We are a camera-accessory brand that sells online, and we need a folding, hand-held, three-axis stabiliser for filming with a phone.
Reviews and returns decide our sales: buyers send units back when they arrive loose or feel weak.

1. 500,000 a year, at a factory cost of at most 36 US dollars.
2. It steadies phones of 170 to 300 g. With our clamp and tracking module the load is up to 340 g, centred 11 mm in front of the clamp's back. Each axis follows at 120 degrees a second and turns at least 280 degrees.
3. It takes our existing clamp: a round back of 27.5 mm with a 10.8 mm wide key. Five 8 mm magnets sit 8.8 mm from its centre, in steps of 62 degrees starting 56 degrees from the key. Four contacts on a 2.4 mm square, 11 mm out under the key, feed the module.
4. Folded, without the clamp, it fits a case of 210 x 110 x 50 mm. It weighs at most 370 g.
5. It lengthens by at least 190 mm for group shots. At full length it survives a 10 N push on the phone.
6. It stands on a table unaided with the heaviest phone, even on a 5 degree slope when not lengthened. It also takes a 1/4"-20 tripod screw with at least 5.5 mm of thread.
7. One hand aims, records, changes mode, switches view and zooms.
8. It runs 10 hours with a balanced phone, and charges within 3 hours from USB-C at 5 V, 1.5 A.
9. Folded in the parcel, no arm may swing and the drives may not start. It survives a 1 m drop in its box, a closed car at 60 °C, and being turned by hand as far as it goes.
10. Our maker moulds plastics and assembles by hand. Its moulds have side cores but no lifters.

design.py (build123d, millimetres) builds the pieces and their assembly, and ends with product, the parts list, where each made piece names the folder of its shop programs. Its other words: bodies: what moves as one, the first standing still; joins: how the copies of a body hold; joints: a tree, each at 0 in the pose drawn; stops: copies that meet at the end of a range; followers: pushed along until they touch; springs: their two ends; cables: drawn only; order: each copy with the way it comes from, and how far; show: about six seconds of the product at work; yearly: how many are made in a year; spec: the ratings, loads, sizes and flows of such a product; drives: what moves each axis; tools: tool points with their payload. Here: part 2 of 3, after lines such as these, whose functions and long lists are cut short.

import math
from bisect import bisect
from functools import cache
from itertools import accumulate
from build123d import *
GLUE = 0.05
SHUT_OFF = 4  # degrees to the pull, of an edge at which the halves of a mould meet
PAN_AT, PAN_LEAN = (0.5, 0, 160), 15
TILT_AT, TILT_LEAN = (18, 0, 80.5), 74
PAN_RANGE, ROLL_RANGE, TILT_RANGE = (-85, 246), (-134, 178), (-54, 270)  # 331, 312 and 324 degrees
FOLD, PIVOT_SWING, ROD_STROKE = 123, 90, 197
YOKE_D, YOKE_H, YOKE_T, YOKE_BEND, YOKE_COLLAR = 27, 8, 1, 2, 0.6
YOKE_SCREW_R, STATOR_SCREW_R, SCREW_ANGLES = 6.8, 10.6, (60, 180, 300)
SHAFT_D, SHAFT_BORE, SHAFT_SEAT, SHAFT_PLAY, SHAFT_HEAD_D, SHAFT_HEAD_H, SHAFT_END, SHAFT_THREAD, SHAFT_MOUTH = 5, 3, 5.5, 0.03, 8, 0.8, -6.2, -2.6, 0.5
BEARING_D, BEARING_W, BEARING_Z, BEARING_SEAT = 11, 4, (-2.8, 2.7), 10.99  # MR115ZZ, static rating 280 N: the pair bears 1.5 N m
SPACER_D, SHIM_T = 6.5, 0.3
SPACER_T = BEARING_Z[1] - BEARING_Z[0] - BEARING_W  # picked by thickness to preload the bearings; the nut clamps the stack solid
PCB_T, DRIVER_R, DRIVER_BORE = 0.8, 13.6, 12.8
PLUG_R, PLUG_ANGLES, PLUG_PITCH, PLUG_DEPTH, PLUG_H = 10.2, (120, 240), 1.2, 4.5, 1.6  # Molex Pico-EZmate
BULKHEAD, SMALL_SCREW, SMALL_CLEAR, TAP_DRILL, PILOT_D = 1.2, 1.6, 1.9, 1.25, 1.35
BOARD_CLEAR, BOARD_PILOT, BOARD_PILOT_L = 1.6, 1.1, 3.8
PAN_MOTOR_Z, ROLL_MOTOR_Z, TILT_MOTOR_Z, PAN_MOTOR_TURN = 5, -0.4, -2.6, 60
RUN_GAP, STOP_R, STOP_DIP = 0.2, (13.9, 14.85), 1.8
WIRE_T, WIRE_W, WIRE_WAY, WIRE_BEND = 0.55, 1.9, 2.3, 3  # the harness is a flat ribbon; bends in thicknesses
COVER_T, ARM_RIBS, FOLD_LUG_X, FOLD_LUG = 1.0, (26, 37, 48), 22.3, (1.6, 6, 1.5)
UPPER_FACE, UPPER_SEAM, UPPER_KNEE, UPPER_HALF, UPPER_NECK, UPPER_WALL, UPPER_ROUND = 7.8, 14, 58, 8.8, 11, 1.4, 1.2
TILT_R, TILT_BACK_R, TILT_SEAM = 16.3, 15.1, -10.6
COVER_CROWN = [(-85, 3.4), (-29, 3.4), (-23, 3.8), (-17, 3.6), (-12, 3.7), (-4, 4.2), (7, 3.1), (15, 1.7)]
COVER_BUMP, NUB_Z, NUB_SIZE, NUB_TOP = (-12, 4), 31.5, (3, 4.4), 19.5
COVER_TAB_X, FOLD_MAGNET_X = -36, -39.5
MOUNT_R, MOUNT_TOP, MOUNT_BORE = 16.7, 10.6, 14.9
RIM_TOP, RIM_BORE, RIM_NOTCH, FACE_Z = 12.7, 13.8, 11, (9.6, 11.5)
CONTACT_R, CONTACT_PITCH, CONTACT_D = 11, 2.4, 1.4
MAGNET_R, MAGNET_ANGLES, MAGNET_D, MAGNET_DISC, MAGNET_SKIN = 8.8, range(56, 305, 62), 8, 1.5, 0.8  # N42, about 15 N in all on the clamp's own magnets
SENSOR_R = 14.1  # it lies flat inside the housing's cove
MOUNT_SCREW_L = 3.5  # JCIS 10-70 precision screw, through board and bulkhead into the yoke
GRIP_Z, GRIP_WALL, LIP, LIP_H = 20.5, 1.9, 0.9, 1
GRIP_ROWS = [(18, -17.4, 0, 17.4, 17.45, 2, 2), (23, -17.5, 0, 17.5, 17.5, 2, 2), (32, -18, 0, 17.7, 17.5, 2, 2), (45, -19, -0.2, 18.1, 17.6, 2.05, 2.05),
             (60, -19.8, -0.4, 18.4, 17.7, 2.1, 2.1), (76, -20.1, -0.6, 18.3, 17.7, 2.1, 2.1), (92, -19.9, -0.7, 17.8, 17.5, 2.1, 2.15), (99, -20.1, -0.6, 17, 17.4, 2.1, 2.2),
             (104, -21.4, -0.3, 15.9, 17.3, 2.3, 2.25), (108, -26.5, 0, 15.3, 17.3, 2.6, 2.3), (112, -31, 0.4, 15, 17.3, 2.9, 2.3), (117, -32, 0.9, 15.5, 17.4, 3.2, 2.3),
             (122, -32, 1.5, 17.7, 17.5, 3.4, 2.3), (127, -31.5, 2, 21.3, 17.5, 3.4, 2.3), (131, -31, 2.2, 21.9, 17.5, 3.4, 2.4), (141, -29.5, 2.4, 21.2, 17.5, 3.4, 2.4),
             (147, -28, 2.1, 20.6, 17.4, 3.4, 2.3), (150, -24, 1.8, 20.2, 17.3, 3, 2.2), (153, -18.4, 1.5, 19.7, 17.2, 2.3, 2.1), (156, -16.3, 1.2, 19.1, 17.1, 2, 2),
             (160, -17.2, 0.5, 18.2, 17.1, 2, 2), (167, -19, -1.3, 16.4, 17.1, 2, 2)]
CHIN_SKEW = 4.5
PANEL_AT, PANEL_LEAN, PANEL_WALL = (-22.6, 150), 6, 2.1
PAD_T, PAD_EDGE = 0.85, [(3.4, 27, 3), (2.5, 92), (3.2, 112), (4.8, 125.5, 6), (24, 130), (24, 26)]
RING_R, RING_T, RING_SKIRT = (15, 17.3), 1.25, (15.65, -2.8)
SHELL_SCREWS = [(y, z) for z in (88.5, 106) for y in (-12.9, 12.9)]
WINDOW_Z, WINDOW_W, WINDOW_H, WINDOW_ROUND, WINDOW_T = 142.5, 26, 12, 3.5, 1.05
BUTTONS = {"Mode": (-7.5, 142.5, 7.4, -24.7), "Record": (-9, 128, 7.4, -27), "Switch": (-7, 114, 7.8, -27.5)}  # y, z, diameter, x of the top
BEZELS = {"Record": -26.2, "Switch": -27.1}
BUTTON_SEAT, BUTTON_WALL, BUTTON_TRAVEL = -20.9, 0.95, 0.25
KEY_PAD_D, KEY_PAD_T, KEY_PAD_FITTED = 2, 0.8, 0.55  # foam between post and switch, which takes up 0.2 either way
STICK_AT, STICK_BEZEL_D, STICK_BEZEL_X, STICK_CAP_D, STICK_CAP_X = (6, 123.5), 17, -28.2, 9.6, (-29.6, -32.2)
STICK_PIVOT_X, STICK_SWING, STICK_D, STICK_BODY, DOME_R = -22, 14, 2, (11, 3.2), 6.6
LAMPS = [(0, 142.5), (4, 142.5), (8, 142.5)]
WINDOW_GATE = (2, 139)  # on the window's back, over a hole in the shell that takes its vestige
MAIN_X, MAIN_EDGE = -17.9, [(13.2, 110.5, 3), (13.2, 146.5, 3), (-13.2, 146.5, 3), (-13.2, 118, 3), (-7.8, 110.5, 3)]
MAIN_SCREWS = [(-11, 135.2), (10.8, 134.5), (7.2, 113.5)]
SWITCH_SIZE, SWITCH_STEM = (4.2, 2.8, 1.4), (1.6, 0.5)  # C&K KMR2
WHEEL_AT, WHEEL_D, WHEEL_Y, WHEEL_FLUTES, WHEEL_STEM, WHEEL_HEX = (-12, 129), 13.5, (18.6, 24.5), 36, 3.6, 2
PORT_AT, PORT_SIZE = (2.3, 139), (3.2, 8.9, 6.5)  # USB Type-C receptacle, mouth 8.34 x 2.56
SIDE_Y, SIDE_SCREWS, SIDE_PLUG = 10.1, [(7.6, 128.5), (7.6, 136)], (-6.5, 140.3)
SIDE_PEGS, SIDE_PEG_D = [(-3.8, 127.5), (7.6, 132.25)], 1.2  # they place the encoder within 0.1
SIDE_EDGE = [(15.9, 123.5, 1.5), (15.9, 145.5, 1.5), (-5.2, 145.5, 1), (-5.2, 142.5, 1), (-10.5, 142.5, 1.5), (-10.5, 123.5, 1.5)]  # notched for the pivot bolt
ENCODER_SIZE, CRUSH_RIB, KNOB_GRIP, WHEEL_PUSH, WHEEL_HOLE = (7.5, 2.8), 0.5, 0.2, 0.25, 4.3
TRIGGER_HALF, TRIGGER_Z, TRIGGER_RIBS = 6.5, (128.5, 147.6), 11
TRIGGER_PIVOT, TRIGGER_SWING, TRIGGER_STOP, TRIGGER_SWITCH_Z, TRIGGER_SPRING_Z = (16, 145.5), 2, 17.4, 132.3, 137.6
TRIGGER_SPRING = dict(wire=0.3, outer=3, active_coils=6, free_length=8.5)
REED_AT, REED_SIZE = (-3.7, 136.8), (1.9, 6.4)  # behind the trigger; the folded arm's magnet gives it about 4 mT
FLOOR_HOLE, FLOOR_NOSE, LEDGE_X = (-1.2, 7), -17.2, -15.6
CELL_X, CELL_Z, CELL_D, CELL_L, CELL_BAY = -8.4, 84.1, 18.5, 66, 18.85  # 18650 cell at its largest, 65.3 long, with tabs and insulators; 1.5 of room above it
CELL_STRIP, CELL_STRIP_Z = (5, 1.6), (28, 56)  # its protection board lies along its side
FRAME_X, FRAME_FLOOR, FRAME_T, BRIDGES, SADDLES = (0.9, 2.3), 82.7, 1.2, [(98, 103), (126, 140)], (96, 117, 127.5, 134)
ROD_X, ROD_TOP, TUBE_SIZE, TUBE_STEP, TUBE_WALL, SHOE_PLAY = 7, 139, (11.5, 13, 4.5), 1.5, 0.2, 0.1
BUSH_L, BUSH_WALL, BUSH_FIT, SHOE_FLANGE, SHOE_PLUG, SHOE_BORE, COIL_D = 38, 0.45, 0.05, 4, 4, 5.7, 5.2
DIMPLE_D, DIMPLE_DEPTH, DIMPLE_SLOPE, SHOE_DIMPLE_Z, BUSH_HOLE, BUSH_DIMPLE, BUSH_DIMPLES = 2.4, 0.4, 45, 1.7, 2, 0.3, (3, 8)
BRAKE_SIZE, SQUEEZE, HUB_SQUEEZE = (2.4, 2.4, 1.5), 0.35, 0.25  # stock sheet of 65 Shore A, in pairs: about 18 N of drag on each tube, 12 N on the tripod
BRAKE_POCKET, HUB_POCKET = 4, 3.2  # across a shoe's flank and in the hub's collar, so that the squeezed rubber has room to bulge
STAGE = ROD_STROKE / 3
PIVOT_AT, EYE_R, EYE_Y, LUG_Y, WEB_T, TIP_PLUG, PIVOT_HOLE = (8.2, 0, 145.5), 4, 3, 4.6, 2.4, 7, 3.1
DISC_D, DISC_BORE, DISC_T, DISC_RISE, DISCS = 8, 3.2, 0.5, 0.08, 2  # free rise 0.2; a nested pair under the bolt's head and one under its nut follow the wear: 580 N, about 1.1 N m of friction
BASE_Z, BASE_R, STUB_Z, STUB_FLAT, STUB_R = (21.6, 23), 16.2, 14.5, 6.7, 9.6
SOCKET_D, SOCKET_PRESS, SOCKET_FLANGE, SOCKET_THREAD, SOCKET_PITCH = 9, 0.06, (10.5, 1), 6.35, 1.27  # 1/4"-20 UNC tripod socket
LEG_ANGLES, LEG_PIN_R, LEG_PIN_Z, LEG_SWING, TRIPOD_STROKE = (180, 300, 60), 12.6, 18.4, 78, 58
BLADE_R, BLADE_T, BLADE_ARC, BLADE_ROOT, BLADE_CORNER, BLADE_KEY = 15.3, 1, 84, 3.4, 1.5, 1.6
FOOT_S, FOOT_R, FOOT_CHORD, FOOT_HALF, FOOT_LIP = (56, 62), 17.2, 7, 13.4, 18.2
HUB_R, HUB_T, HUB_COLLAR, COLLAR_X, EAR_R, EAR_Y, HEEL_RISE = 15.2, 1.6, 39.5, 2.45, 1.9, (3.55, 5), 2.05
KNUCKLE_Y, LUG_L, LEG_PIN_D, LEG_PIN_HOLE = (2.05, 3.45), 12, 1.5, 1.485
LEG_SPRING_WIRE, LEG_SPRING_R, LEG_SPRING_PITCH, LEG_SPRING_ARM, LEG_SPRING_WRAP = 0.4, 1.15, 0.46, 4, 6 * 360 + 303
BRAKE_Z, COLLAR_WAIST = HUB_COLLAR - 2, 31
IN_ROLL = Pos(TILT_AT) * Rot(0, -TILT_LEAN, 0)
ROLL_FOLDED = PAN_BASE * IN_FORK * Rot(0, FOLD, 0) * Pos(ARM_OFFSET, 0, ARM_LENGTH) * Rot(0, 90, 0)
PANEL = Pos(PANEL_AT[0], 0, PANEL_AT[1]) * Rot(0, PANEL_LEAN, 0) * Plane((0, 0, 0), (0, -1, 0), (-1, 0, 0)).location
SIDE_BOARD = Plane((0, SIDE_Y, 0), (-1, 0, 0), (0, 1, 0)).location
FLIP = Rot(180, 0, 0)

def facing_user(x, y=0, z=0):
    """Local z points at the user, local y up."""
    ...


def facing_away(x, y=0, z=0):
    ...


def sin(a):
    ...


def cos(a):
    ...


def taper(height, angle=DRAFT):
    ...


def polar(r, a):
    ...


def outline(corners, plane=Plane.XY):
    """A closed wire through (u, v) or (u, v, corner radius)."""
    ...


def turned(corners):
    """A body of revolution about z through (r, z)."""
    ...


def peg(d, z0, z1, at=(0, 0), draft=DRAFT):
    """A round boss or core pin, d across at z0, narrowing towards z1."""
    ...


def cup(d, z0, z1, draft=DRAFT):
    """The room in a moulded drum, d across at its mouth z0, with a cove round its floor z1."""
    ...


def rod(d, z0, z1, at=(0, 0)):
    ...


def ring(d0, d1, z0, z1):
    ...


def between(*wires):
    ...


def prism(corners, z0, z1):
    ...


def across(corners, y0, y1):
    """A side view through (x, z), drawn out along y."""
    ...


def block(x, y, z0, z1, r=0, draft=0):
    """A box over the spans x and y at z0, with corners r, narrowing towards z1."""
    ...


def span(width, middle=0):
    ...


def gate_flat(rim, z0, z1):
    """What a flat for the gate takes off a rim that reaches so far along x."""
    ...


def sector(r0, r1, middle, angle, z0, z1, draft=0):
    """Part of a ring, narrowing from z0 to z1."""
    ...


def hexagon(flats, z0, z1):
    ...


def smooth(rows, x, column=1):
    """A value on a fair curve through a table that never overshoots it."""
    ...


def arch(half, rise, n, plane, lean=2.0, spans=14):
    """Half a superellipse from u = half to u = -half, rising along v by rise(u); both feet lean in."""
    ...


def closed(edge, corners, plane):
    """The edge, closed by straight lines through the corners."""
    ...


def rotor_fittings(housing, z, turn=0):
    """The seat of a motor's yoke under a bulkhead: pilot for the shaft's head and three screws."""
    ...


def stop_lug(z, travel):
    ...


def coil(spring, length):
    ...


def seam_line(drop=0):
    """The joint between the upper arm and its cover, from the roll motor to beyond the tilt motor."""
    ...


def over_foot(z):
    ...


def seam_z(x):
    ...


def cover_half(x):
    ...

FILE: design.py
@cache
def cover_crown(wall):
    """The upper arm's rounded back, or the room under it."""
    stations = [*range(-81, -39, 6), -39, -34, -30, -27, -24.5, -22, -19.5, -17.5, -15.5, -13.5, -11.5, -9, -6, -3, *(TILT_BACK_R * sin(a) for a in range(0, 64 if wall else 82, 9))]
    shrink, rows = 1 - 1.5 * wall / TILT_BACK_R, []
    for x in stations:
        plane = Plane((x * shrink if x > 0 else x, 0, seam_z(x) + 0.25), (0, 1, 0), (1, 0, 0))
        half, rise = cover_half(x) * shrink if x > 0 else cover_half(x) - 1.5 * wall, smooth(COVER_CROWN, x) * min(1, 0.45 + cover_half(x) / 14) + 0.25
        rows.append(closed(arch(half, lambda u: -max(rise - wall * 1.15, 0.5), smooth([(-30, 2.5), (-10, 3)], x), plane, 6, 12), [(-half, 2 + wall), (half, 2 + wall)], plane))
    return Solid.make_loft(rows)


def nub():
    """Folded, it lies in the notch over the trigger. Drawn about the roll axis."""
    (w, h), root = NUB_SIZE, UPPER_SEAM + 2.6
    return across([(root, NUB_Z - h / 2 - 1.6), (NUB_TOP, NUB_Z - h / 2 + 1.2, 1), (NUB_TOP, NUB_Z + h / 2 - 0.9, 0.8), (root, NUB_Z + h / 2)], *span(w))


def fold_magnet_seat():
    """Local z points into the arm."""
    return Pos(FOLD_MAGNET_X, 0, seam_z(FOLD_MAGNET_X) - 1.7) * Rot(0, TILT_LEAN - 90, 0)


def make_upper_arm_cover():
    """Runs down to the roll motor's gap, and closes the roll housing's back."""
    x, d = COVER_BUMP
    with BuildPart() as cover:
        add(cover_crown(0))
        add(across([*seam_line(GLUE), (20, -40), (-90, -40)], -20, 20), mode=Mode.INTERSECT)
        add(over_foot(RUN_GAP), mode=Mode.INTERSECT)
        with Locations((x, 0, seam_z(x) - smooth(COVER_CROWN, x))):
            add(turned([(0, 0.8), (d / 2 + 0.5, 0.8), (d / 2 - 0.7, -0.9, 0.7), (0, -0.9)]))
        add(IN_ROLL.inverse() * nub())
        add(cover_crown(COVER_T) - fold_magnet_seat() * rod(MAGNET_D - 1, -3, 0), mode=Mode.SUBTRACT)
        add([block(span(4, COVER_TAB_X), (k * 5.9, k * (UPPER_HALF - UPPER_WALL - 0.35)), seam_z(COVER_TAB_X) - 3, seam_z(COVER_TAB_X) + 1.4) & cover_crown(COVER_T / 2) for k in (-1, 1)])
    return cover.part


# ---- Mount
def make_mount_housing():
    seat = TILT_MOTOR_Z + YOKE_H
    with BuildPart() as housing:
        add(turned([(0, RUN_GAP), (TILT_R, RUN_GAP), (MOUNT_R, MOUNT_TOP), (0, MOUNT_TOP)]))
        add(cup(2 * (TILT_R - 1.25), RUN_GAP, seat, 0.6), mode=Mode.SUBTRACT)
        add([cup(2 * MOUNT_BORE, MOUNT_TOP, seat + BULKHEAD), rod(2 * MOUNT_BORE + 1.3, FACE_Z[0], 12)], mode=Mode.SUBTRACT)
        add(stop_lug(TILT_MOTOR_Z, TILT_RANGE))
    return rotor_fittings(housing.part, TILT_MOTOR_Z)


CONTACTS = [(CONTACT_R + i * CONTACT_PITCH / 2, k * CONTACT_PITCH / 2) for i in (-1, 1) for k in (-1, 1)]
SENSOR_Z = TILT_MOTOR_Z + YOKE_H + BULKHEAD
MAGNET_TOP = FACE_Z[1] - MAGNET_SKIN


def make_mount_face():
    (low, high), rim = FACE_Z, MOUNT_BORE + 0.55
    with BuildPart() as face:
        add(rod(2 * rim, low, MOUNT_TOP) - gate_flat(-rim, low, MOUNT_TOP))
        add([rod(2 * RIM_BORE - 0.1, low, high), block((0, MOUNT_BORE - 0.3), span(RIM_NOTCH - 1.1), low, high)])
        add([rod(MAGNET_D + 0.1, low, MAGNET_TOP, polar(MAGNET_R, a)) for a in MAGNET_ANGLES], mode=Mode.SUBTRACT)
        add([rod(CONTACT_D + 0.2, low, high, at) for at in CONTACTS], mode=Mode.SUBTRACT)
    return face.part


def make_mount_rim():
    """The clamp seats in this rim and is clocked by its notch."""
    low = MOUNT_TOP + GLUE
    with BuildPart() as rim:
        add(turned([(RIM_BORE, low), (MOUNT_R, low), (MOUNT_R - 0.03, low + 1.5), (MOUNT_R - 0.8, RIM_TOP, 0.6), (RIM_BORE + 0.6, RIM_TOP), (RIM_BORE, FACE_Z[1])]))
        add([block((0, MOUNT_BORE - 0.25), span(RIM_NOTCH - 1), low, 14), block((0, 20), span(RIM_NOTCH), FACE_Z[1] + 0.1, 14)], mode=Mode.SUBTRACT)
    return rim.part


def make_sensor_board():
    with BuildPart() as board:
        with BuildSketch():
            Circle(SENSOR_R)
            Circle(3.3, mode=Mode.SUBTRACT)
            with PolarLocations(YOKE_SCREW_R, 3, SCREW_ANGLES[0]):
                Circle(SMALL_CLEAR / 2, mode=Mode.SUBTRACT)
        extrude(amount=PCB_T)
    return board.part


# ---- Grip shells
GRIP_LEVELS = [*range(18, 90, 6), 90, 94, 97, *range(100, 168, 2)]


def grip_seam(z):
    return smooth(GRIP_ROWS, z, 2)


def grip_reach(z, side, depth, y=0):
    """How far the front (-1) or the back (1) stands from the seam, so deep under the skin."""
    shift = CHIN_SKEW * (y + 7) / 17 * smooth([(108, 1), (116, 1), (128, 0)], z) if side < 0 else 0
    skin = lambda at: side * smooth(GRIP_ROWS, at - shift, 2 + side)
    return min(skin(z + depth * sin(a)) - depth * cos(a) for a in range(-75, 76, 15)) - side * grip_seam(z)


def grip_thinning(z):
    """The wall thins round the top ring's skirt, and both halves of the seam's lap with it."""
    return smooth([(150, 1), (155, 0.66)], z)


@cache
def grip_body(side, depth):
    """One half of the grip, so deep under its skin. The front's skin has a tongue at the seam; what lies deeper runs past the seam."""
    rows, past = [], 0.4 * (depth > 0 and side > 0)
    for z in GRIP_LEVELS:
        inset, lip, half = depth * grip_thinning(z), LIP * grip_thinning(z), smooth(GRIP_ROWS, z, 4)
        plane = Plane((grip_seam(z) - past, 0, z), (0, -side, 0), (0, 0, 1))
        step = [(half - inset, -2)] if depth > 0 else [(half - lip - 0.03, 0), (half - lip - 0.05, -LIP_H)] if side < 0 else []
        edge = arch(half - inset, cache(lambda u: grip_reach(z, side, inset, -side * u) + past), smooth(GRIP_ROWS, z, 5 if side < 0 else 6), plane)
        rows.append(closed(edge, [(-u, v) for u, v in step] + step[::-1], plane))
    return Solid.make_loft(rows)


@cache
def grip_rebate():
    rows = [outline([(grip_seam(z) + x, k * (smooth(GRIP_ROWS, z, 4) - LIP * grip_thinning(z) - lean)) for x, lean, k in ((-1, 0, -1), (LIP_H + 0.1, 0.03, -1), (LIP_H + 0.1, 0.03, 1), (-1, 0, 1))], Plane.XY.offset(z)) for z in GRIP_LEVELS]
    return Solid.make_loft(rows)


def grip_ends():
    """The room between the grip's bottom and the underside of its top ring."""
    x, z = PAN_AT[0] + (RING_T + GLUE) * sin(PAN_LEAN), PAN_AT[2] - (RING_T + GLUE) * cos(PAN_LEAN)
    return across([(-40, GRIP_Z + 0.4), (0, GRIP_Z), (40, GRIP_Z + 0.4), (x + 40, z + taper(40, PAN_LEAN)), (x - 40, z - taper(40, PAN_LEAN))], -30, 30)


def behind_panel(depth):
    return PANEL * block(span(80), (-160, 30), -80, -depth)


def base_groove():
    return rod(2 * BASE_R + 0.2, BASE_Z[0] - GLUE, BASE_Z[1] + GLUE)


def port_hole():
    return SIDE_BOARD * block(span(PORT_SIZE[0] + 0.3, -PORT_AT[0]), span(PORT_SIZE[1] + 0.3, PORT_AT[1]), 3, 10, 1.3)


def window_shape(grow, z0, z1):
    return block(span(WINDOW_W + 2 * grow), span(WINDOW_H + 2 * grow, (WINDOW_Z - PANEL_AT[1]) / cos(PANEL_LEAN)), z0, z1, WINDOW_ROUND + grow)


def wheel_frame():
    return Pos(WHEEL_AT[0], 0, WHEEL_AT[1]) * Rot(-90, 0, 0)


def stick_frame(x=0):
    return facing_user(x, *STICK_AT)


@cache
def front_room(depth):
    return grip_body(-1, depth) & behind_panel(depth + PANEL_WALL - GRIP_WALL)


def make_front_shell():
    room, board = front_room(GRIP_WALL), MAIN_X - PCB_T
    inside = [facing_user(0, y, z) * peg(d + 2.3, 30, -BUTTON_SEAT) for y, z, d, top in BUTTONS.values()]
    inside += [facing_user(0, y, z) * peg(3.9, 30, -board) for y, z in MAIN_SCREWS]
    inside.append(facing_user(0) * block(span(7), (FRAME_FLOOR - 1.1, FRAME_FLOOR + 0.17), 22, -LEDGE_X, draft=0.6))
    for y, z in SHELL_SCREWS:
        inside += [facing_user(0, y, z) * peg(4.5, 22, -FRAME_X[0], draft=0.9), facing_user(0) * block((-y, -1.5 * y), span(1.5, z), 22, 1.5, draft=0.6)]
    r = STICK_BEZEL_D / 2
    with BuildPart() as shell:
        add(grip_body(-1, 0))
        add(behind_panel(0), mode=Mode.INTERSECT)
        add(grip_ends(), mode=Mode.INTERSECT)
        add(stick_frame() * turned([(0, 19), (r - 0.2, 19), (r - 0.2, 23), (r - 0.3, -STICK_BEZEL_X, 0.5), (0, -STICK_BEZEL_X)]))
        for name, top in BEZELS.items():
            y, z, d, _ = BUTTONS[name]
            add(facing_user(0, y, z) * turned([(0, 20), (d / 2 + 1.5, 20), (d / 2 + 1.2, -top, 0.4), (0, -top)]))
        add(wheel_frame() * peg(WHEEL_D - 0.6, 13, WHEEL_Y[0] - WHEEL_PUSH - 0.25, draft=2))
        add(room.cut(*inside), mode=Mode.SUBTRACT)
        add([facing_user(0, y, z) * peg(3.8, 2, -FRAME_X[0]) for y, z in SHELL_SCREWS])
        add(stick_frame() * turned([(0, 19), (r - 1.6, 19), (r - 1.7, 24.4), (5.6, 25.9), (5.6, 26.5), (r - 1.4, -STICK_BEZEL_X), (r - 1.4, 30), (0, 30)]), mode=Mode.SUBTRACT)
        add([facing_user(0, y, z) * peg(d + 0.25, 20, 30, draft=0.5) for y, z, d, top in BUTTONS.values()], mode=Mode.SUBTRACT)
        add(facing_user(0, *BUTTONS["Record"][:2]) * peg(BUTTONS["Record"][2] + 1.9, 17, -BUTTON_SEAT), mode=Mode.SUBTRACT)
        add(PANEL * window_shape(0.1, -WINDOW_T - GLUE, 2), mode=Mode.SUBTRACT)
        add([facing_user(0, y, z) * rod(2.4, 20, 25) for y, z in [*LAMPS, WINDOW_GATE]], mode=Mode.SUBTRACT)
        add([facing_user(0, y, z) * rod(BOARD_PILOT, 18, BOARD_PILOT_L - board) for y, z in MAIN_SCREWS], mode=Mode.SUBTRACT)
        add([facing_user(0, y, z) * rod(PILOT_D, -2, 3.4) for y, z in SHELL_SCREWS], mode=Mode.SUBTRACT)
        add([wheel_frame() * rod(WHEEL_HOLE, 12, 20), wheel_frame() * rod(WHEEL_D - 3.2, 16.6, 20), port_hole(), base_groove()], mode=Mode.SUBTRACT)
    return shell.part


def pad_region(inset=0, half=25):
    steps = [(inset, inset), (inset, 0), (inset, 0), (inset, -inset), (0, -inset), (0, inset)]
    return across([(c[0] + dx, c[1] + dz, *c[2:]) for c, (dx, dz) in zip(PAD_EDGE, steps)], -half, half)


def trigger_window():
    return facing_away(0) * block(span(2 * TRIGGER_HALF + 0.5), (TRIGGER_Z[0] - 0.25, TRIGGER_Z[1] + 0.35), 17.5, 26, 1.2)


def fold_notch():
    """Takes the nub of the folded arm, 0.9 deep, with a run-in along the nub's way."""
    floor, (w, h) = NUB_TOP + 0.1, NUB_SIZE
    return ROLL_FOLDED * across([(floor, NUB_Z + h + 1), (floor, NUB_Z - 1), (floor - 3.4, NUB_Z - 6), (floor - 3.4, NUB_Z + h + 1)], *span(w + 0.3))


def make_rear_shell():
    x, z = TRIGGER_PIVOT
    inside = [facing_away(0, *at) * peg(6.3, 18, FRAME_X[1], draft=0.6) for at in SHELL_SCREWS]
    inside += [facing_away(0) * block((k * (TRIGGER_HALF + 0.3), k * (TRIGGER_HALF + 1.5)), span(4.6, z), 22, x - 1, draft=0.6) for k in (-1, 1)]
    inside.append(facing_away(0) * block(span(6), (TRIGGER_Z[0] - 2.6, TRIGGER_Z[0] - 0.3), 22, TRIGGER_STOP, draft=0.6))
    inside.append(facing_away(0) * block(span(NUB_SIZE[0] + 2.6), (TRIGGER_Z[1] + 0.4, TRIGGER_Z[1] + 7), 22, TRIGGER_STOP + 0.3, draft=0.6))
    brow = across([(19.7, TRIGGER_Z[1]), (19.7, TRIGGER_Z[1] + 0.6), (21, TRIGGER_Z[1] + 3.4), (23, TRIGGER_Z[1])], -TRIGGER_HALF, TRIGGER_HALF)
    with BuildPart() as shell:
        add(grip_body(1, 0))
        add(grip_ends(), mode=Mode.INTERSECT)
        add(grip_body(1, GRIP_WALL).cut(*inside), mode=Mode.SUBTRACT)
        add(grip_rebate(), mode=Mode.SUBTRACT)
        add(pad_region() - grip_body(1, PAD_T), mode=Mode.SUBTRACT)
        for at in SHELL_SCREWS:
            add([facing_away(0, *at) * peg(3.9, 18, FRAME_X[1] + BULKHEAD, draft=0.6), facing_away(0, *at) * rod(SMALL_CLEAR, 0, 5)], mode=Mode.SUBTRACT)
        add(across([(x - 2, z - 1.1), (x + 1.1, z - 1.1, 1.05), (x + 1.1, z + 1.1, 1.05), (x - 2, z + 1.1)], -TRIGGER_HALF - 1.7, TRIGGER_HALF + 1.7), mode=Mode.SUBTRACT)
        add([trigger_window(), brow, fold_notch(), port_hole(), base_groove()], mode=Mode.SUBTRACT)
    return shell.part


def make_grip_pad():
    with BuildPart() as pad:
        add(grip_body(1, -0.12))
        add(pad_region(0.15), mode=Mode.INTERSECT)
        add([grip_body(1, PAD_T - GLUE), trigger_window()], mode=Mode.SUBTRACT)
    return pad.part


def make_top_ring():
    (bore, r), (skirt, low) = RING_R, RING_SKIRT
    with BuildPart() as trim:
        add(turned([(bore - 0.1, low), (skirt - 0.1, low), (skirt, -RING_T), (r, -RING_T), (r - 0.05, -0.4), (r - 0.5, 0), (bore + 0.1, 0)]))
    return trim.part


# ---- Controls
def make_status_window():
    y, z, d, _ = BUTTONS["Mode"]
    with BuildPart() as window:
        add(window_shape(0, -WINDOW_T, 0))
        with Locations((-y, (z - PANEL_AT[1]) / cos(PANEL_LEAN))):
            Hole(d / 2 + 0.25, WINDOW_T)
    return window.part


KEY_POST_Z = SWITCH_SIZE[2] + SWITCH_STEM[1] + KEY_PAD_FITTED


def button(name):
    """Hollow, with a flange under the panel and a post over its switch; z = 0 on the board."""
    r, board = BUTTONS[name][2] / 2, MAIN_X - PCB_T
    seat, top, stem = board - BUTTON_SEAT, board - BUTTONS[name][3], KEY_POST_Z
    with BuildPart() as key:
        add(turned([(0, stem), (KEY_PAD_D / 2, stem), (KEY_PAD_D / 2 + 0.1, top - 1.1), (r - BUTTON_WALL - 0.1, top - 1.1), (r - BUTTON_WALL, seat - 0.9), (r + 0.7, seat - 0.9), (r + 0.7, seat), (r, seat), (r - 0.08, top - 0.15, 0.5), (0, top)]))
        add(gate_flat(r + 0.7, seat - 0.9, seat), mode=Mode.SUBTRACT)
    return key.part


def make_mode_button():
    return button("Mode")


def make_record_button():
    return button("Record")


def make_switch_button():
    return button("Switch")


def make_joystick_dome():
    """z = 0 at the stick's pivot."""
    with BuildPart() as dome:
        Sphere(DOME_R)
        Sphere(DOME_R - 1, mode=Mode.SUBTRACT)
        split(bisect_by=Plane.XY.offset(3.2))
        add(rod(4.2, 4.2, DOME_R))
        add(block(span(STICK_D + GLUE), span(STICK_D + GLUE), 3, 8), mode=Mode.SUBTRACT)
    return dome.part


def make_joystick_cap():
    low, high, r = *(STICK_PIVOT_X - x for x in STICK_CAP_X), STICK_CAP_D / 2
    with BuildPart() as cap:
        add(turned([(0, DOME_R), (2.4, DOME_R), (2.5, low), (r, low + 0.4, 0.6), (r - 0.05, high - 0.3, 0.7), (r - 1.6, high - 0.3), (0, high - 0.7)]))
        with Locations((0, 0, high - 0.6)), PolarLocations(r - 1.2, 8):
            add(peg(1.3, 0, 0.6, draft=20))
        add(block(span(STICK_D + GLUE), span(STICK_D + GLUE), 0, low + 0.8), mode=Mode.SUBTRACT)
    return cap.part

def make_side_wheel():
    """Its hexagon turns the encoder, and pushes its switch; six crush ribs keep it in."""
    (low, high), r, board = WHEEL_Y, WHEEL_D / 2, SIDE_Y + PCB_T
    flutes = lambda z, t: outline([polar(r - t - 0.3 * (k % 2), 180 * k / WHEEL_FLUTES) for k in range(2 * WHEEL_FLUTES)], Plane.XY.offset(z))
    with BuildPart() as wheel:
        add(turned([(0, low), (r - 0.5, low), (r - 0.45, low + 1.2), (r - 0.5, high - 0.3), (r - 0.9, high), (0, high)]))
        add(between(flutes(low + 1.2, 0), flutes(high - 0.6, 0.06)))
        add(peg(WHEEL_D - 3.4, low, high - 1.4), mode=Mode.SUBTRACT)
        add(peg(WHEEL_STEM + 0.1, high - 1, board + ENCODER_SIZE[1], draft=0.5))
        add(hexagon(WHEEL_HEX - 0.04, board + 0.6, board + ENCODER_SIZE[1]))
        with PolarLocations((WHEEL_HEX + KNOB_GRIP - CRUSH_RIB) / 2, 6, 30):
            add(rod(CRUSH_RIB, board + 1, board + ENCODER_SIZE[1]))
    return wheel.part


TRIGGER_FLOOR, TRIGGER_POST_Z = 19.4, TRIGGER_SWITCH_Z + 0.4


def make_trigger():
    """A paddle on two trunnions, with a ribbed pad, a post for its switch and a tab that stops behind the shell."""
    (low, high), (x, z) = TRIGGER_Z, TRIGGER_PIVOT
    ribs = [p for k in range(TRIGGER_RIBS) for p in ((22.7 + 0.19 * k, 139.2 - 0.7 * k), (22.35 + 0.19 * k, 138.75 - 0.7 * k))]
    side = [(x, high), (20.1, high, 0.8), (21.3, 140), *ribs, (24.8, 131.5), (21.6, low, 0.5), (x, low)]
    with BuildPart() as trigger:
        add(across(side, -8, 8))
        add(facing_away(0) * block(span(2 * TRIGGER_HALF), (low, high), x, 26, 1.1, 0.8), mode=Mode.INTERSECT)
        add(facing_away(0) * block(span(2 * TRIGGER_HALF - 2.4), (low + 1.2, z - 2), x, TRIGGER_FLOOR, 0.5, 1), mode=Mode.SUBTRACT)
        add(facing_away(0) * block(span(2 * TRIGGER_HALF - 2.8), (low + 1.7, TRIGGER_SPRING_Z - 2), x, TRIGGER_FLOOR + 2.4, 0.5, 1), mode=Mode.SUBTRACT)
        add(facing_away(0, 0, TRIGGER_POST_Z) * peg(2.2, TRIGGER_FLOOR + 2.4, TRIGGER_SWITCH_X + KEY_PAD_FITTED))
        add(facing_away(0, 0, TRIGGER_SPRING_Z) * peg(2.1, TRIGGER_FLOOR, TRIGGER_FLOOR - 1.5))
        add(Pos(x, 0, z) * Rot(90, 0, 0) * rod(2, -TRIGGER_HALF - 1.6, TRIGGER_HALF + 1.6))
        add(facing_away(0) * block(span(5), (low - 1.8, low + 1), x, TRIGGER_STOP))
    return trigger.part


FRAME_BACK = ROD_X + TUBE_SIZE[0] / 2 + GLUE + FRAME_T
TRIGGER_SWITCH_X = FRAME_BACK + 2.5


def make_trigger_spring():
    return coil(TRIGGER_SPRING, TRIGGER_FLOOR - FRAME_BACK)


def make_main_board():
    """Seen by the user: x to the right, y up."""
    with BuildPart() as board:
        with BuildSketch():
            add(Face(outline(MAIN_EDGE)))
            with Locations([(-y, z) for y, z in MAIN_SCREWS]):
                Circle(BOARD_CLEAR / 2, mode=Mode.SUBTRACT)
        extrude(amount=PCB_T)
    return board.part


def make_port_board():
    with BuildPart() as board:
        with BuildSketch():
            add(Face(outline(SIDE_EDGE)))
            with Locations([(-x, z) for x, z in SIDE_SCREWS]):
                Circle(BOARD_CLEAR / 2, mode=Mode.SUBTRACT)
            with Locations([(-x, z) for x, z in SIDE_PEGS]):
                Circle(SIDE_PEG_D / 2, mode=Mode.SUBTRACT)
        extrude(amount=PCB_T)
    return board.part


# ---- Inner frame
def rod_channel(x0, grow, z0, z1):
    """The outer tube's back, run out forward to x0 with draft."""
    w, h, r = TUBE_SIZE
    back, half = ROD_X + w / 2 + grow, h / 2 + grow
    return prism([(x0, -half - 0.1), (back, -half, r + grow), (back, half, r + grow), (x0, half + 0.1)], z0, z1)


def over_slant(z):
    """All that lies over a plane which rises from the frame's front at z. The bridges end on two of these."""
    front = FRAME_X[0]
    return across([(front, z), (front + 20, z + taper(20, SHUT_OFF)), (front + 20, 170), (front, 170)], -40, 40)


def make_inner_frame():
    """Two flanged rails between the shells' bosses, a cradle for the cell in front, whose floor rests on a ledge of the shell, two bridges round the rod behind."""
    (front, back), half, x, z = FRAME_X, TUBE_SIZE[1] / 2 + 0.2, *TRIGGER_PIVOT
    rail = [(half, FRAME_FLOOR), (14.6, FRAME_FLOOR), (14.6, 109), (9.4, 114), (9.4, BRIDGES[1][1] + 1), (half, BRIDGES[1][1] + 1)]
    with BuildPart() as frame:
        for k in (-1, 1):
            add(facing_away(0) * prism([(k * u, v) for u, v in rail], front, back))
            add(facing_away(0) * block((k * (half - 1), k * (half + FRAME_T)), (BRIDGES[0][1] - 1, BRIDGES[1][0] + 0.15), front, ROD_X + 1, draft=0.6))
            for level in SADDLES:
                under_board = k < 0 and level > BRIDGES[1][0]
                add(facing_user(0) * block((k * (half + 0.05), k * (SIDE_Y if under_board else 9.35)), span(1.3, level), -back + 0.2, 5, draft=0.6))
        floor = across([(back, FRAME_FLOOR), (FLOOR_NOSE, FRAME_FLOOR + 0.17), (FLOOR_NOSE, CELL_Z - 0.2), (back, CELL_Z)], -15, 15)
        add(floor & prism([(back, -13), (back, 13), (FLOOR_NOSE, 4, 2), (FLOOR_NOSE, -4, 2)], 80, 90))
        low, high = BRIDGES[0]
        add(across([(front, low), (FRAME_BACK, low + taper(FRAME_BACK - front, SHUT_OFF)), (FRAME_BACK, high - 0.15), (front, high)], -9, 9) & rod_channel(front, GLUE + FRAME_T, 80, 150))
        low, high = BRIDGES[1]
        add(facing_away(0) * block(span(2 * (half + FRAME_T + 0.1)), (low, high + 2), front, FRAME_BACK, draft=0.6))
        add(over_slant(high), mode=Mode.SUBTRACT)
        add([facing_away(0) * block((k * (TRIGGER_HALF - 0.7), k * (TRIGGER_HALF + 1.2)), (high - 3, z + 1.5), FRAME_BACK - 1.1, x - 1.1) for k in (-1, 1)])
        add(facing_away(0, 0, TRIGGER_SPRING_Z) * peg(2.1, FRAME_BACK - 0.1, FRAME_BACK + 1.4))
        add([SIDE_BOARD * peg(4, -2.9, 0, (-u, v)) for u, v in SIDE_SCREWS])
        add(SIDE_BOARD * block(span(2, -SIDE_PEGS[1][0]), span(5, SIDE_PEGS[1][1]), -2.9, 0))
        add([SIDE_BOARD * Pos(-u, v) * turned([(0, -0.2), (r, -0.2), (r, PCB_T), (r - 0.3, PCB_T + 0.4), (0, PCB_T + 0.4)]) for u, v in SIDE_PEGS for r in [SIDE_PEG_D / 2 - 0.03]])
        add([rod_channel(front, GLUE, 80, 150), rod(CELL_BAY, CELL_Z + 1, 150, (CELL_X, 0))], mode=Mode.SUBTRACT)
        add([facing_away(0, *at) * rod(SMALL_CLEAR, 0, 4) for at in SHELL_SCREWS], mode=Mode.SUBTRACT)
        add([SIDE_BOARD * rod(BOARD_PILOT, -4, 0, (-u, v)) for u, v in SIDE_SCREWS], mode=Mode.SUBTRACT)
        add(rod(WIRE_WAY, FRAME_FLOOR, CELL_Z, FLOOR_HOLE), mode=Mode.SUBTRACT)
    return frame.part


# ---- Telescopic rod; stage 0 is the fixed outer tube
def tube_section(stage, inset=0):
    w, h, r = TUBE_SIZE
    t = stage * TUBE_STEP / 2 + inset
    return w - 2 * t, h - 2 * t, r - t


def tube_solid(stage, inset, z0, z1, draft=0):
    w, h, r = tube_section(stage, inset)
    return block(span(w), span(h), z0, z1, r, draft)


def bush_length(stage):
    return BUSH_L - stage * (SHOE_FLANGE + SHOE_PLUG)


def tube_foot(stage):
    return ROD_TOP - bush_length(stage - 1) - STAGE if stage else BASE_Z[1]


CORD_HOLE, COIL_Z, TUBE_FRONT = (3, 26.5), (30.5, 127), ROD_X - TUBE_SIZE[0] / 2


def hollow(stage, inset, wall, length):
    with BuildPart() as tube:
        with BuildSketch():
            RectangleRounded(*tube_section(stage, inset))
            RectangleRounded(*tube_section(stage, inset + wall), mode=Mode.SUBTRACT)
        extrude(amount=length)
    return tube.part


def on_flanks(stage, inset, levels):
    """Places on both flat sides of a tube; local z points inward."""
    return [Plane((0, k * tube_section(stage, inset)[1] / 2, z), (0, 0, 1), (0, -k, 0)).location for z in levels for k in (-1, 1)]


def dimple(d, depth):
    return peg(d, 0, depth, draft=DIMPLE_SLOPE)


def plain_tube(stage):
    with BuildPart() as blank:
        add(hollow(stage, 0, TUBE_WALL, ROD_TOP - tube_foot(stage)))
        if stage == 0:
            add(facing_user(0, 0, CORD_HOLE[1] - tube_foot(0)) * rod(CORD_HOLE[0], 0, 8), mode=Mode.SUBTRACT)
    return blank.part


def tube(stage):
    """After fitting it is dimpled into its shoe, and into the holes of its bush or into the rod's tip. A bush's dimples stay 0.25 short of the tube that slides in it."""
    top = ROD_TOP - tube_foot(stage)
    dimples = [(top - z, BUSH_HOLE, BUSH_DIMPLE) for z in BUSH_DIMPLES] if stage < 3 else [(top - TIP_PLUG / 2, DIMPLE_D, DIMPLE_DEPTH)]
    dimples += [(SHOE_DIMPLE_Z, DIMPLE_D, DIMPLE_DEPTH)] if stage else []
    with BuildPart() as formed:
        add(plain_tube(stage))
        for z, d, depth in dimples:
            add([place * dimple(d, depth) for place in on_flanks(stage, TUBE_WALL, [z])])
            add([place * dimple(d - TUBE_WALL, depth) for place in on_flanks(stage, 0, [z])], mode=Mode.SUBTRACT)
    return formed.part


def make_outer_tube():
    return tube(0)


def make_second_tube():
    return tube(1)


def make_third_tube():
    return tube(2)


def make_inner_tube():
    return tube(3)


def bush(stage):
    """In the mouth of its tube: guides the next one, with 0.05 of play a side, and stops that one's shoe."""
    length = bush_length(stage)
    with BuildPart() as sleeve:
        add(hollow(stage, TUBE_WALL + BUSH_FIT, BUSH_WALL, length))
        add([place * rod(BUSH_HOLE, -1, 1) for place in on_flanks(stage, TUBE_WALL, [length - z for z in BUSH_DIMPLES])], mode=Mode.SUBTRACT)
    return sleeve.part


def make_large_bush():
    return bush(0)


def make_middle_bush():
    return bush(1)


def make_small_bush():
    return bush(2)


def brake_seats(stage):
    """The floors of a shoe's two pockets; local z points outward."""
    return [place * FLIP for place in on_flanks(stage - 1, TUBE_WALL + BRAKE_SIZE[2] - SQUEEZE, [-SHOE_FLANGE / 2])]


def make_brake_pad():
    """Rubs on a tube: two in each shoe keep the rod's length, two in the hub keep the tripod in or out."""
    w, h, thickness = BRAKE_SIZE
    with BuildPart() as pad:
        with BuildSketch():
            RectangleRounded(w, h, 0.5)
        extrude(amount=thickness)
    return pad.part


def shoe_cores(stage):
    """Pockets for the brake pads and seats for the tube's dimples."""
    pockets = [place * block(span(BRAKE_SIZE[0]), span(BRAKE_POCKET), 0, 3, 0.5) for place in brake_seats(stage)]
    return pockets + [place * dimple(DIMPLE_D, DIMPLE_DEPTH) for place in on_flanks(stage, TUBE_WALL, [SHOE_DIMPLE_Z])]


def shoe(stage):
    """Plugs the foot of its tube; its flange slides in the tube round it, and has a flat that keeps the gate's vestige off that tube. The coil of the harness runs through its flared bore."""
    r, flare, rim = SHOE_BORE / 2, 0.2 * (4 - stage), tube_section(stage - 1, TUBE_WALL + SHOE_PLAY)[0] / 2
    with BuildPart() as slider:
        add([tube_solid(stage - 1, TUBE_WALL + SHOE_PLAY, -SHOE_FLANGE, 0), tube_solid(stage, TUBE_WALL, 0, SHOE_PLUG)])
        chamfer([e for z in (0, -1) for e in slider.edges().group_by(Axis.Z)[z]], 0.25)
        add(turned([(0, -SHOE_FLANGE), (r + flare, -SHOE_FLANGE), (r, flare - SHOE_FLANGE), (r + 0.06, SHOE_PLUG - flare), (r + flare, SHOE_PLUG), (0, SHOE_PLUG)]), mode=Mode.SUBTRACT)
        add([*shoe_cores(stage), gate_flat(rim, -SHOE_FLANGE, 0)], mode=Mode.SUBTRACT)
        if stage == 3:
            add(block(span(12), span(4.4), SHOE_PLUG, 0, draft=1), mode=Mode.SUBTRACT)
    return slider.part


def make_large_shoe():
    return shoe(1)


def make_middle_shoe():
    return shoe(2)


def make_small_shoe():
    return shoe(3)


TIP_GROOVE_R = 2.6
TIP_WIRE_X = PIVOT_AT[0] - TIP_GROOVE_R - 0.5


def tip_groove():
    """Its floor curves round the pivot, and the harness lies down on it as the head swings."""
    return across([(-12, -20), (-TIP_GROOVE_R, -20), (-TIP_GROOVE_R, 1.7, TIP_GROOVE_R), (4, 4.5), (4, 12), (-12, 12)], *span(WIRE_WAY))


def make_rod_tip():
    """Drawn about its pivot. Horn and tail stop the web of the pan base; the tube is dimpled into the two seats."""
    def beside_web(angle, side, reach):
        p = Vector(side * (WEB_T / 2 + 0.07), 0, reach).rotate(Axis.Y, angle)
        return p.X, p.Z
    x, low, swung = ROD_X - PIVOT_AT[0], ROD_TOP - PIVOT_AT[2], PIVOT_SWING - PAN_LEAN
    side = [(x - 3.45, low), (x + 3.45, low), (5.6, -1.5, 1), beside_web(swung, 1, 5.8), beside_web(swung, 1, 2), beside_web(-PAN_LEAN, -1, 2), beside_web(-PAN_LEAN, -1, 5.8), (x - 3.45, 4.4, 1)]
    with BuildPart() as tip:
        add(across(side, -EYE_Y, EYE_Y))
        add(Rot(90, 0, 0) * rod(2 * EYE_R, -EYE_Y, EYE_Y))
        add(Pos(x, 0) * tube_solid(3, TUBE_WALL, low - TIP_PLUG, low))
        add([Rot(90, 0, 0) * rod(PIVOT_HOLE, -4, 4), tip_groove()], mode=Mode.SUBTRACT)
        add([Pos(x, 0) * place * dimple(DIMPLE_D, DIMPLE_DEPTH) for place in on_flanks(3, TUBE_WALL, [low - TIP_PLUG / 2])], mode=Mode.SUBTRACT)
    return tip.part


# ---- Base and tripod
def leg_notch():
    """The way of one folded leg and its ears through the base."""
    return sector(BLADE_R - BLADE_T - 0.4, 20, 0, BLADE_ARC + 4, 20, 25) + block((LEG_PIN_R - EAR_R - 0.5, 18), span(2 * EAR_Y[1] + 0.5), 20, 25)


def make_grip_base():
    """Closes the grip, carries the tripod socket, and plugs the outer tube up to the first shoe."""
    (low, high), post = BASE_Z, tube_foot(1) - SHOE_FLANGE
    stub = lambda z, flat: outline([(*polar(2 * flat, a + 60), 2 * flat - STUB_R) for a in LEG_ANGLES], Plane.XY.offset(z))
    with BuildPart() as base:
        add(rod(2 * BASE_R, low, high) - gate_flat(BASE_R, low, high))
        with PolarLocations(0, 3, LEG_ANGLES[0]):
            add(leg_notch(), mode=Mode.SUBTRACT)
        add(between(stub(low, STUB_FLAT), stub(STUB_Z, STUB_FLAT - 0.1)))
        add(Pos(ROD_X, 0) * (tube_solid(0, TUBE_WALL + 0.03, high, post, 0.5) - tube_solid(0, 1.5, post, high, 0.5)))
        add(peg(SOCKET_FLANGE[0] + 0.5, post + 1, high - SOCKET_FLANGE[1], draft=0.5), mode=Mode.SUBTRACT)
        add(block((0, 4.6), span(16), post + 1, high, draft=0.5), mode=Mode.SUBTRACT)
        add([rod(SOCKET_D, STUB_Z, high), *(peg(2.2, high, STUB_Z + 1.3, polar(STUB_R - 2.1, a + 60), 0.6) for a in LEG_ANGLES)], mode=Mode.SUBTRACT)
    return base.part


def make_tripod_socket():
    """1/4"-20 UNC, through; knurled where it is pressed into the base."""
    r, bore, (flange, t), top = (SOCKET_D + SOCKET_PRESS) / 2, SOCKET_THREAD / 2, SOCKET_FLANGE, BASE_Z[1] - STUB_Z
    with BuildPart() as socket:
        add(turned([(bore, 0), (r - 0.3, 0), (r, 0.3), (r, top - t), (flange / 2, top - t), (flange / 2, top), (bore, top)]))
    return socket.part


HUB_Z = BASE_Z[1]
EAR_WEB = LEG_SPRING_R + LEG_SPRING_WIRE / 2
BRAKE_Y = TUBE_SIZE[1] / 2 + BRAKE_SIZE[2] - HUB_SQUEEZE


def collar_side():
    """Where the hub's collar stands; up to its waist its open edges lean back."""
    top = HUB_Z + HUB_T
    waist = COLLAR_X + taper(COLLAR_WAIST - top, SHUT_OFF)
    return across([(COLLAR_X, top), (20, top), (20, HUB_COLLAR), (waist + taper(HUB_COLLAR - COLLAR_WAIST, 0.6), HUB_COLLAR), (waist, COLLAR_WAIST)], -15, 15)


def hub_casting():
    """Slides on the outer tube by a long collar that wraps its front corners. Each pair of ears carries a leg; the web between them takes its spring, its heel and its tails."""
    top, w, h, r = HUB_Z + HUB_T, *TUBE_SIZE
    ear = [(LEG_PIN_R - EAR_R - 0.15, HUB_Z), (LEG_PIN_R - EAR_R, LEG_PIN_Z - EAR_R, EAR_R - 0.4), (LEG_PIN_R + EAR_R - 0.1, LEG_PIN_Z - EAR_R, EAR_R - 0.4), (LEG_PIN_R + EAR_R, HUB_Z)]
    with BuildPart() as hub:
        add(rod(2 * HUB_R, HUB_Z, top))
        with PolarLocations(0, 3, LEG_ANGLES[0]):
            for k in (-1, 1):
                add(across(ear, -6, 6) & block((9, 16), (k * (EAR_Y[0] - 0.05), k * (EAR_Y[1] + 0.05)), HUB_Z, 15, draft=0.6))
            add(block((LEG_PIN_R + EAR_WEB, HUB_R), span(2 * EAR_Y[0] + 1), LEG_PIN_Z + HEEL_RISE, HUB_Z))
        add(rod(2 * HUB_R, 0, top), mode=Mode.INTERSECT)
        add(Pos(ROD_X, 0) * tube_solid(0, -1.4, top, HUB_COLLAR, 0.6) & collar_side())
        add(block(span(HUB_POCKET + 2.2, ROD_X), span(2 * BRAKE_Y + 2), top, HUB_COLLAR, 0.5, 0.6))
        add(Pos(ROD_X, 0) * (tube_solid(0, -0.15, HUB_COLLAR, COLLAR_WAIST, 0.5) + tube_solid(0, -0.15, HUB_Z, COLLAR_WAIST, 0.5)), mode=Mode.SUBTRACT)
        add(block(span(HUB_POCKET, ROD_X), span(2 * BRAKE_Y), BRAKE_Z - BRAKE_SIZE[0] / 2, HUB_COLLAR), mode=Mode.SUBTRACT)
        add([block((-8.5, -0.3), span(16), HUB_Z, top, 3), block((-4, 3), (-2.5, 8.2), HUB_Z, top, 0.8) - block((0.6, 9), (2.5, 9), HUB_Z, top)], mode=Mode.SUBTRACT)
    return hub.part


def make_tripod_hub():
    with BuildPart() as hub:
        add(hub_casting())
        with PolarLocations(0, 3, LEG_ANGLES[0]):
            add(Pos(LEG_PIN_R, 0, LEG_PIN_Z) * Rot(90, 0, 0) * rod(LEG_PIN_HOLE, -6, 6), mode=Mode.SUBTRACT)
    return hub.part


BLADE_END = FOOT_S[1] - 1.6
KEY_S = FOOT_S[0] + 1.8


def blade_arc(r0, r1, angle, s0, s1):
    return Pos(-LEG_PIN_R, 0) * sector(r0, r1, 0, angle, -s1, -s0)


def make_leg():
    with BuildPart() as leg:
        add(blade_arc(BLADE_R - BLADE_T, BLADE_R, BLADE_ARC, BLADE_ROOT, BLADE_END))
        fillet(leg.edges().filter_by(lambda e: abs(e.length - BLADE_T) < 0.01), BLADE_CORNER)
        add(facing_away(0, 0, -KEY_S) * rod(BLADE_KEY, 0, 5), mode=Mode.SUBTRACT)
    return leg.part


LUG_UNDER = BLADE_R - BLADE_T - LEG_PIN_R - 1.1


def under_web(reach):
    """Where the hub's web lies on a spread leg, so far out from the pin."""
    return reach * cos(LEG_SWING) + HEEL_RISE * sin(LEG_SWING), HEEL_RISE * cos(LEG_SWING) - reach * sin(LEG_SWING)


def make_leg_lug():
    """Welded under the blade's root. Spread, its heel bears flat under the hub's web, and the blade stays 0.3 off the grip's rim; folded, its tails meet that web."""
    back, root = BLADE_R - LEG_PIN_R - 0.1, 0.05 - BLADE_ROOT
    heel = [under_web(EAR_WEB), under_web(HUB_R - LEG_PIN_R), (back, root), (back, -LUG_L)]
    eye = [(-EAR_R + 0.1, 1), (-0.6, 3.2, 0.5), (EAR_WEB - 0.01, 3.2), (EAR_WEB - 0.01, 1.3), (EAR_R - 0.1, 0.6), *heel, (LUG_UNDER - 0.4, -LUG_L), (-EAR_R + 0.1, -4.5, 3)]
    with BuildPart() as lug:
        add(across([(EAR_WEB + 0.15, heel[0][1]), *heel, (LUG_UNDER, -LUG_L), (LUG_UNDER, -2.2)], *span(2 * KNUCKLE_Y[1])))
        add([across(eye, k * KNUCKLE_Y[0], k * KNUCKLE_Y[1]) for k in (-1, 1)])
        add(rod(2 * (BLADE_R - BLADE_T), -LUG_L, root, (-LEG_PIN_R, 0)) + rod(2 * BLADE_R - 0.1, root, 5, (-LEG_PIN_R, 0)), mode=Mode.INTERSECT)
        add(Rot(90, 0, 0) * rod(LEG_PIN_D + 0.1, -4, 4), mode=Mode.SUBTRACT)
    return lug.part


def make_foot():
    """Moulded over the blade's end. Folded, the three feet close the grip's bottom round the socket."""
    top, end = (-s for s in FOOT_S)
    flank = taper(FOOT_CHORD, 60) - 0.6
    with BuildPart() as foot:
        add(turned([(0, top), (FOOT_R, top, 0.3), (FOOT_R - 0.2, top - 3, 3), (FOOT_R - 1.5, end, 0.9), (0, end)]))
        add(prism([(FOOT_CHORD, -flank, 1.5), (FOOT_CHORD + 2, -FOOT_HALF, 1), (20, -FOOT_HALF), (20, FOOT_HALF), (FOOT_CHORD + 2, FOOT_HALF, 1), (FOOT_CHORD, flank, 1.5)], end, top), mode=Mode.INTERSECT)
        add(turned([(16, top), (FOOT_LIP, top), (FOOT_LIP, top - 1.2, 0.5), (16, top - 2.6)]) & prism([(0, -11), (20, -4.6), (20, 4.6), (0, 11)], end, top))
        add(sector(FOOT_CHORD + 2.6, BLADE_R - BLADE_T - 1.6, 0, 56, top, end + 2, 3), mode=Mode.SUBTRACT)
    with BuildPart() as placed:
        add(Pos(-LEG_PIN_R, 0) * foot.part)
        add(make_leg(), mode=Mode.SUBTRACT)
    return placed.part


def leg_spring_arms():
    """Root and tip of each arm, with the leg spread: one up behind the hub's web, the other under the lug."""
    y, a = LEG_SPRING_PITCH * LEG_SPRING_WRAP / 720, LEG_SPRING_WRAP % 360 - 270
    roots, ways = [Vector(LEG_SPRING_R, -y, 0), Vector(LEG_SPRING_R * sin(a), y, LEG_SPRING_R * cos(a))], [Vector(0, 0, 1), Vector(cos(a), 0, -sin(a))]
    return [(root, root + along * LEG_SPRING_ARM) for root, along in zip(roots, ways)]


def make_leg_spring():
    half = leg_spring_arms()[1][0].Y + LEG_SPRING_WIRE / 2
    with BuildPart() as spring:
        add(Rot(90, 0, 0) * ring(2 * LEG_SPRING_R - LEG_SPRING_WIRE - 0.02, 2 * LEG_SPRING_R + LEG_SPRING_WIRE + 0.02, -half - 0.01, half + 0.01))
        add([Solid.make_cylinder(LEG_SPRING_WIRE / 2, LEG_SPRING_ARM, Plane(root, z_dir=tip - root)) for root, tip in leg_spring_arms()])
    return spring.part


# ---- Bought parts
def cross_screw(d, length, head, height, point):
    with BuildPart() as screw:
        add(turned([(0, -length), (point[0] / 2, -length), (d / 2, point[1] - length), (d / 2, 0), (head / 2, 0), (head / 2, height * 0.5), (head / 3, height), (0, height)]))
        with Locations((0, 0, height)), PolarLocations(0, 2, 0, 180):
            Box(d * 1.1, d / 4, height, mode=Mode.SUBTRACT)
    return screw.part


def machine_screw(length):
    return cross_screw(SMALL_SCREW, length, 3.2, 1.3, (1.2, 0.2))


def tapping_screw(length):
    return cross_screw(1.7, length, 3.2, 1.4, (0.3, 1.35))


def make_yoke_screw():
    """Its tip stays inside the yoke's collar, clear of the winding that it turns over; so does the mount screw's."""
    return machine_screw(2.5)


def make_stator_screw():
    return machine_screw(4)


def make_mount_screw():
    return cross_screw(SMALL_SCREW, MOUNT_SCREW_L, 2.8, 0.8, (1.2, 0.2))


def make_board_screw():
    return cross_screw(1.4, 4, 2.7, 1.16, (0.3, 1.12))


def make_arm_screw():
    return tapping_screw(5)


def make_shell_screw():
    return tapping_screw(6)


def make_pivot_bolt():
    with BuildPart() as bolt:
        add(turned([(0, -16), (1.15, -16), (1.5, -15.65), (1.5, 0), (2.85, 0), (2.85, 0.3), (2.2, 1.1), (1.2, 1.65), (0, 1.65)]))
        add(hexagon(2, 0.6, 2), mode=Mode.SUBTRACT)
    return bolt.part


def nut(d, flats, height, collar=0):
    with BuildPart() as body:
        add([hexagon(flats, 0, height), rod(flats - 0.4, 0, height + collar)])
        add(rod(d, 0, height + collar), mode=Mode.SUBTRACT)
    return body.part


def make_shaft_nut():
    return nut(SHAFT_D, 8, 2.5)


def make_hinge_nut():
    return nut(3, 5.5, 2.4)


def make_pivot_nut():
    return nut(3, 5.5, 2.4, 1.6)


def plain(solid):
    with BuildPart() as part:
        add(solid)
    return part.part


def make_disc_spring():
    return plain(turned([(DISC_BORE / 2, DISC_RISE), (DISC_D / 2, 0), (DISC_D / 2, DISC_T), (DISC_BORE / 2, DISC_T + DISC_RISE)]))


def make_bearing_shim():
    return plain(ring(SHAFT_D + 0.05, SPACER_D, 0, SHIM_T))


def make_bearing_spacer():
    return plain(ring(SHAFT_D + 0.05, SPACER_D, 0, SPACER_T))


def make_bearing_inner_ring():
    return plain(ring(SHAFT_D, SPACER_D + 0.1, 0, BEARING_W))


def make_bearing_outer_ring():
    """With its shields."""
    r, shield, w = BEARING_D / 2, SPACER_D / 2 + 0.1, BEARING_W
    return plain(turned([(shield, 0.2), (r - 0.7, 0.2), (r - 0.7, 0), (r - 0.15, 0), (r, 0.15), (r, w - 0.15), (r - 0.15, w), (r - 0.7, w), (r - 0.7, w - 0.2), (shield, w - 0.2)]))


def make_leg_pin():
    r, half = LEG_PIN_D / 2, EAR_Y[1]
    return plain(turned([(0, 0), (r - 0.15, 0), (r, 0.15), (r, 2 * half - 0.15), (r - 0.15, 2 * half), (0, 2 * half)]))


def make_mount_magnet():
    return plain(rod(MAGNET_D, 0, MAGNET_DISC))


def make_grommet():
    """Grips the harness under its coil."""
    hole, r = CORD_HOLE[0] / 2, 0.6
    return plain(turned([(r, 0.5), (hole + 0.4, 0.5), (hole + 0.4, 0), (hole, 0), (hole, -TUBE_WALL), (hole + 0.4, -TUBE_WALL), (hole, -TUBE_WALL - 0.6), (r, -TUBE_WALL - 0.6)]))


def make_cell():
    width, t = CELL_STRIP
    with BuildPart() as cell:
        Cylinder(CELL_D / 2, CELL_L, align=(Align.CENTER, Align.CENTER, Align.MIN))
        fillet(cell.edges().filter_by(GeomType.CIRCLE), 0.6)
        add(block(span(width), (-CELL_D / 2 - t, -CELL_D / 4), *CELL_STRIP_Z, 0.5))
    return cell.part


def make_cell_liner():
    return plain(sector(CELL_D / 2, CELL_D / 2 + 0.13, 180, 140, 26, CELL_L - 2))


def plug(ways):
    """Socket with its keyed plug in it; the wires leave towards -y."""
    width = 1.8 + ways * PLUG_PITCH
    with BuildPart() as body:
        add(block(span(width), span(PLUG_DEPTH), 0, PLUG_H))
        with Locations((0, -PLUG_DEPTH / 2, PLUG_H)), GridLocations(PLUG_PITCH, 1, ways, 1):
            Box(0.7, 2, 1.2, mode=Mode.SUBTRACT)
    return body.part


def make_switch_plug():
    """Three ways, so that it can't be swapped with the harness, which carries 9 V."""
    return plug(3)


def make_harness_plug():
    return plug(4)


def make_power_plug():
    return plug(5)


def make_cell_plug():
    """Six ways, two a pole and two for the thermistor, so that the cell's lead fits no other socket."""
    return plug(6)


def make_fold_switch():
    return plain(block(span(REED_SIZE[0]), span(REED_SIZE[1]), 0, REED_SIZE[0], 0.3))


def make_contact_block():
    low = SENSOR_Z + PCB_T
    with BuildPart() as pins:
        add(block(span(2 * CONTACT_PITCH - 0.2, CONTACT_R), span(2 * CONTACT_PITCH - 0.2), low, FACE_Z[0] - 0.1))
        add([turned([(0, low), (CONTACT_D / 2, low), (CONTACT_D / 2, FACE_Z[1] + 0.4, 0.5), (0, FACE_Z[1] + 0.4)]).moved(Pos(at)) for at in CONTACTS])
    return pins.part


def make_key_switch():
    w, h, t = SWITCH_SIZE
    return plain(block(span(w), span(h), 0, t) - rod(SWITCH_STEM[0] + 0.1, t - 0.4 - BUTTON_TRAVEL, t))


def make_key_plunger():
    return plain(rod(SWITCH_STEM[0], SWITCH_SIZE[2] - 0.4, SWITCH_SIZE[2] + SWITCH_STEM[1]))


def make_key_pad():
    return plain(rod(KEY_PAD_D, -KEY_PAD_T, 0))


def make_trigger_switch():
    travel = (TRIGGER_PIVOT[1] - TRIGGER_SWITCH_Z + 1.1) * sin(TRIGGER_SWING)
    return plain(block(span(4.5), span(4.5), 0, 1.8) - rod(2.5, 1.2 - travel, 2))


def make_trigger_plunger():
    return plain(rod(2.2, 1.2, TRIGGER_SWITCH_X - FRAME_BACK))


def make_joystick():
    """z = 0 at the stick's pivot."""
    side, height = STICK_BODY
    low = STICK_PIVOT_X - MAIN_X + PCB_T
    with BuildPart() as case:
        add([block(span(side), span(side), low, low + height, 1), peg(6.4, low + height, 1.4, draft=20)])
        Sphere(2.05, mode=Mode.SUBTRACT)
        add(peg(5.2, 3, 0, draft=18), mode=Mode.SUBTRACT)
    return case.part


def make_joystick_lever():
    with BuildPart() as lever:
        Sphere(2)
        add(block(span(STICK_D), span(STICK_D), 0, STICK_PIVOT_X - STICK_CAP_X[0] + 0.8))
    return lever.part
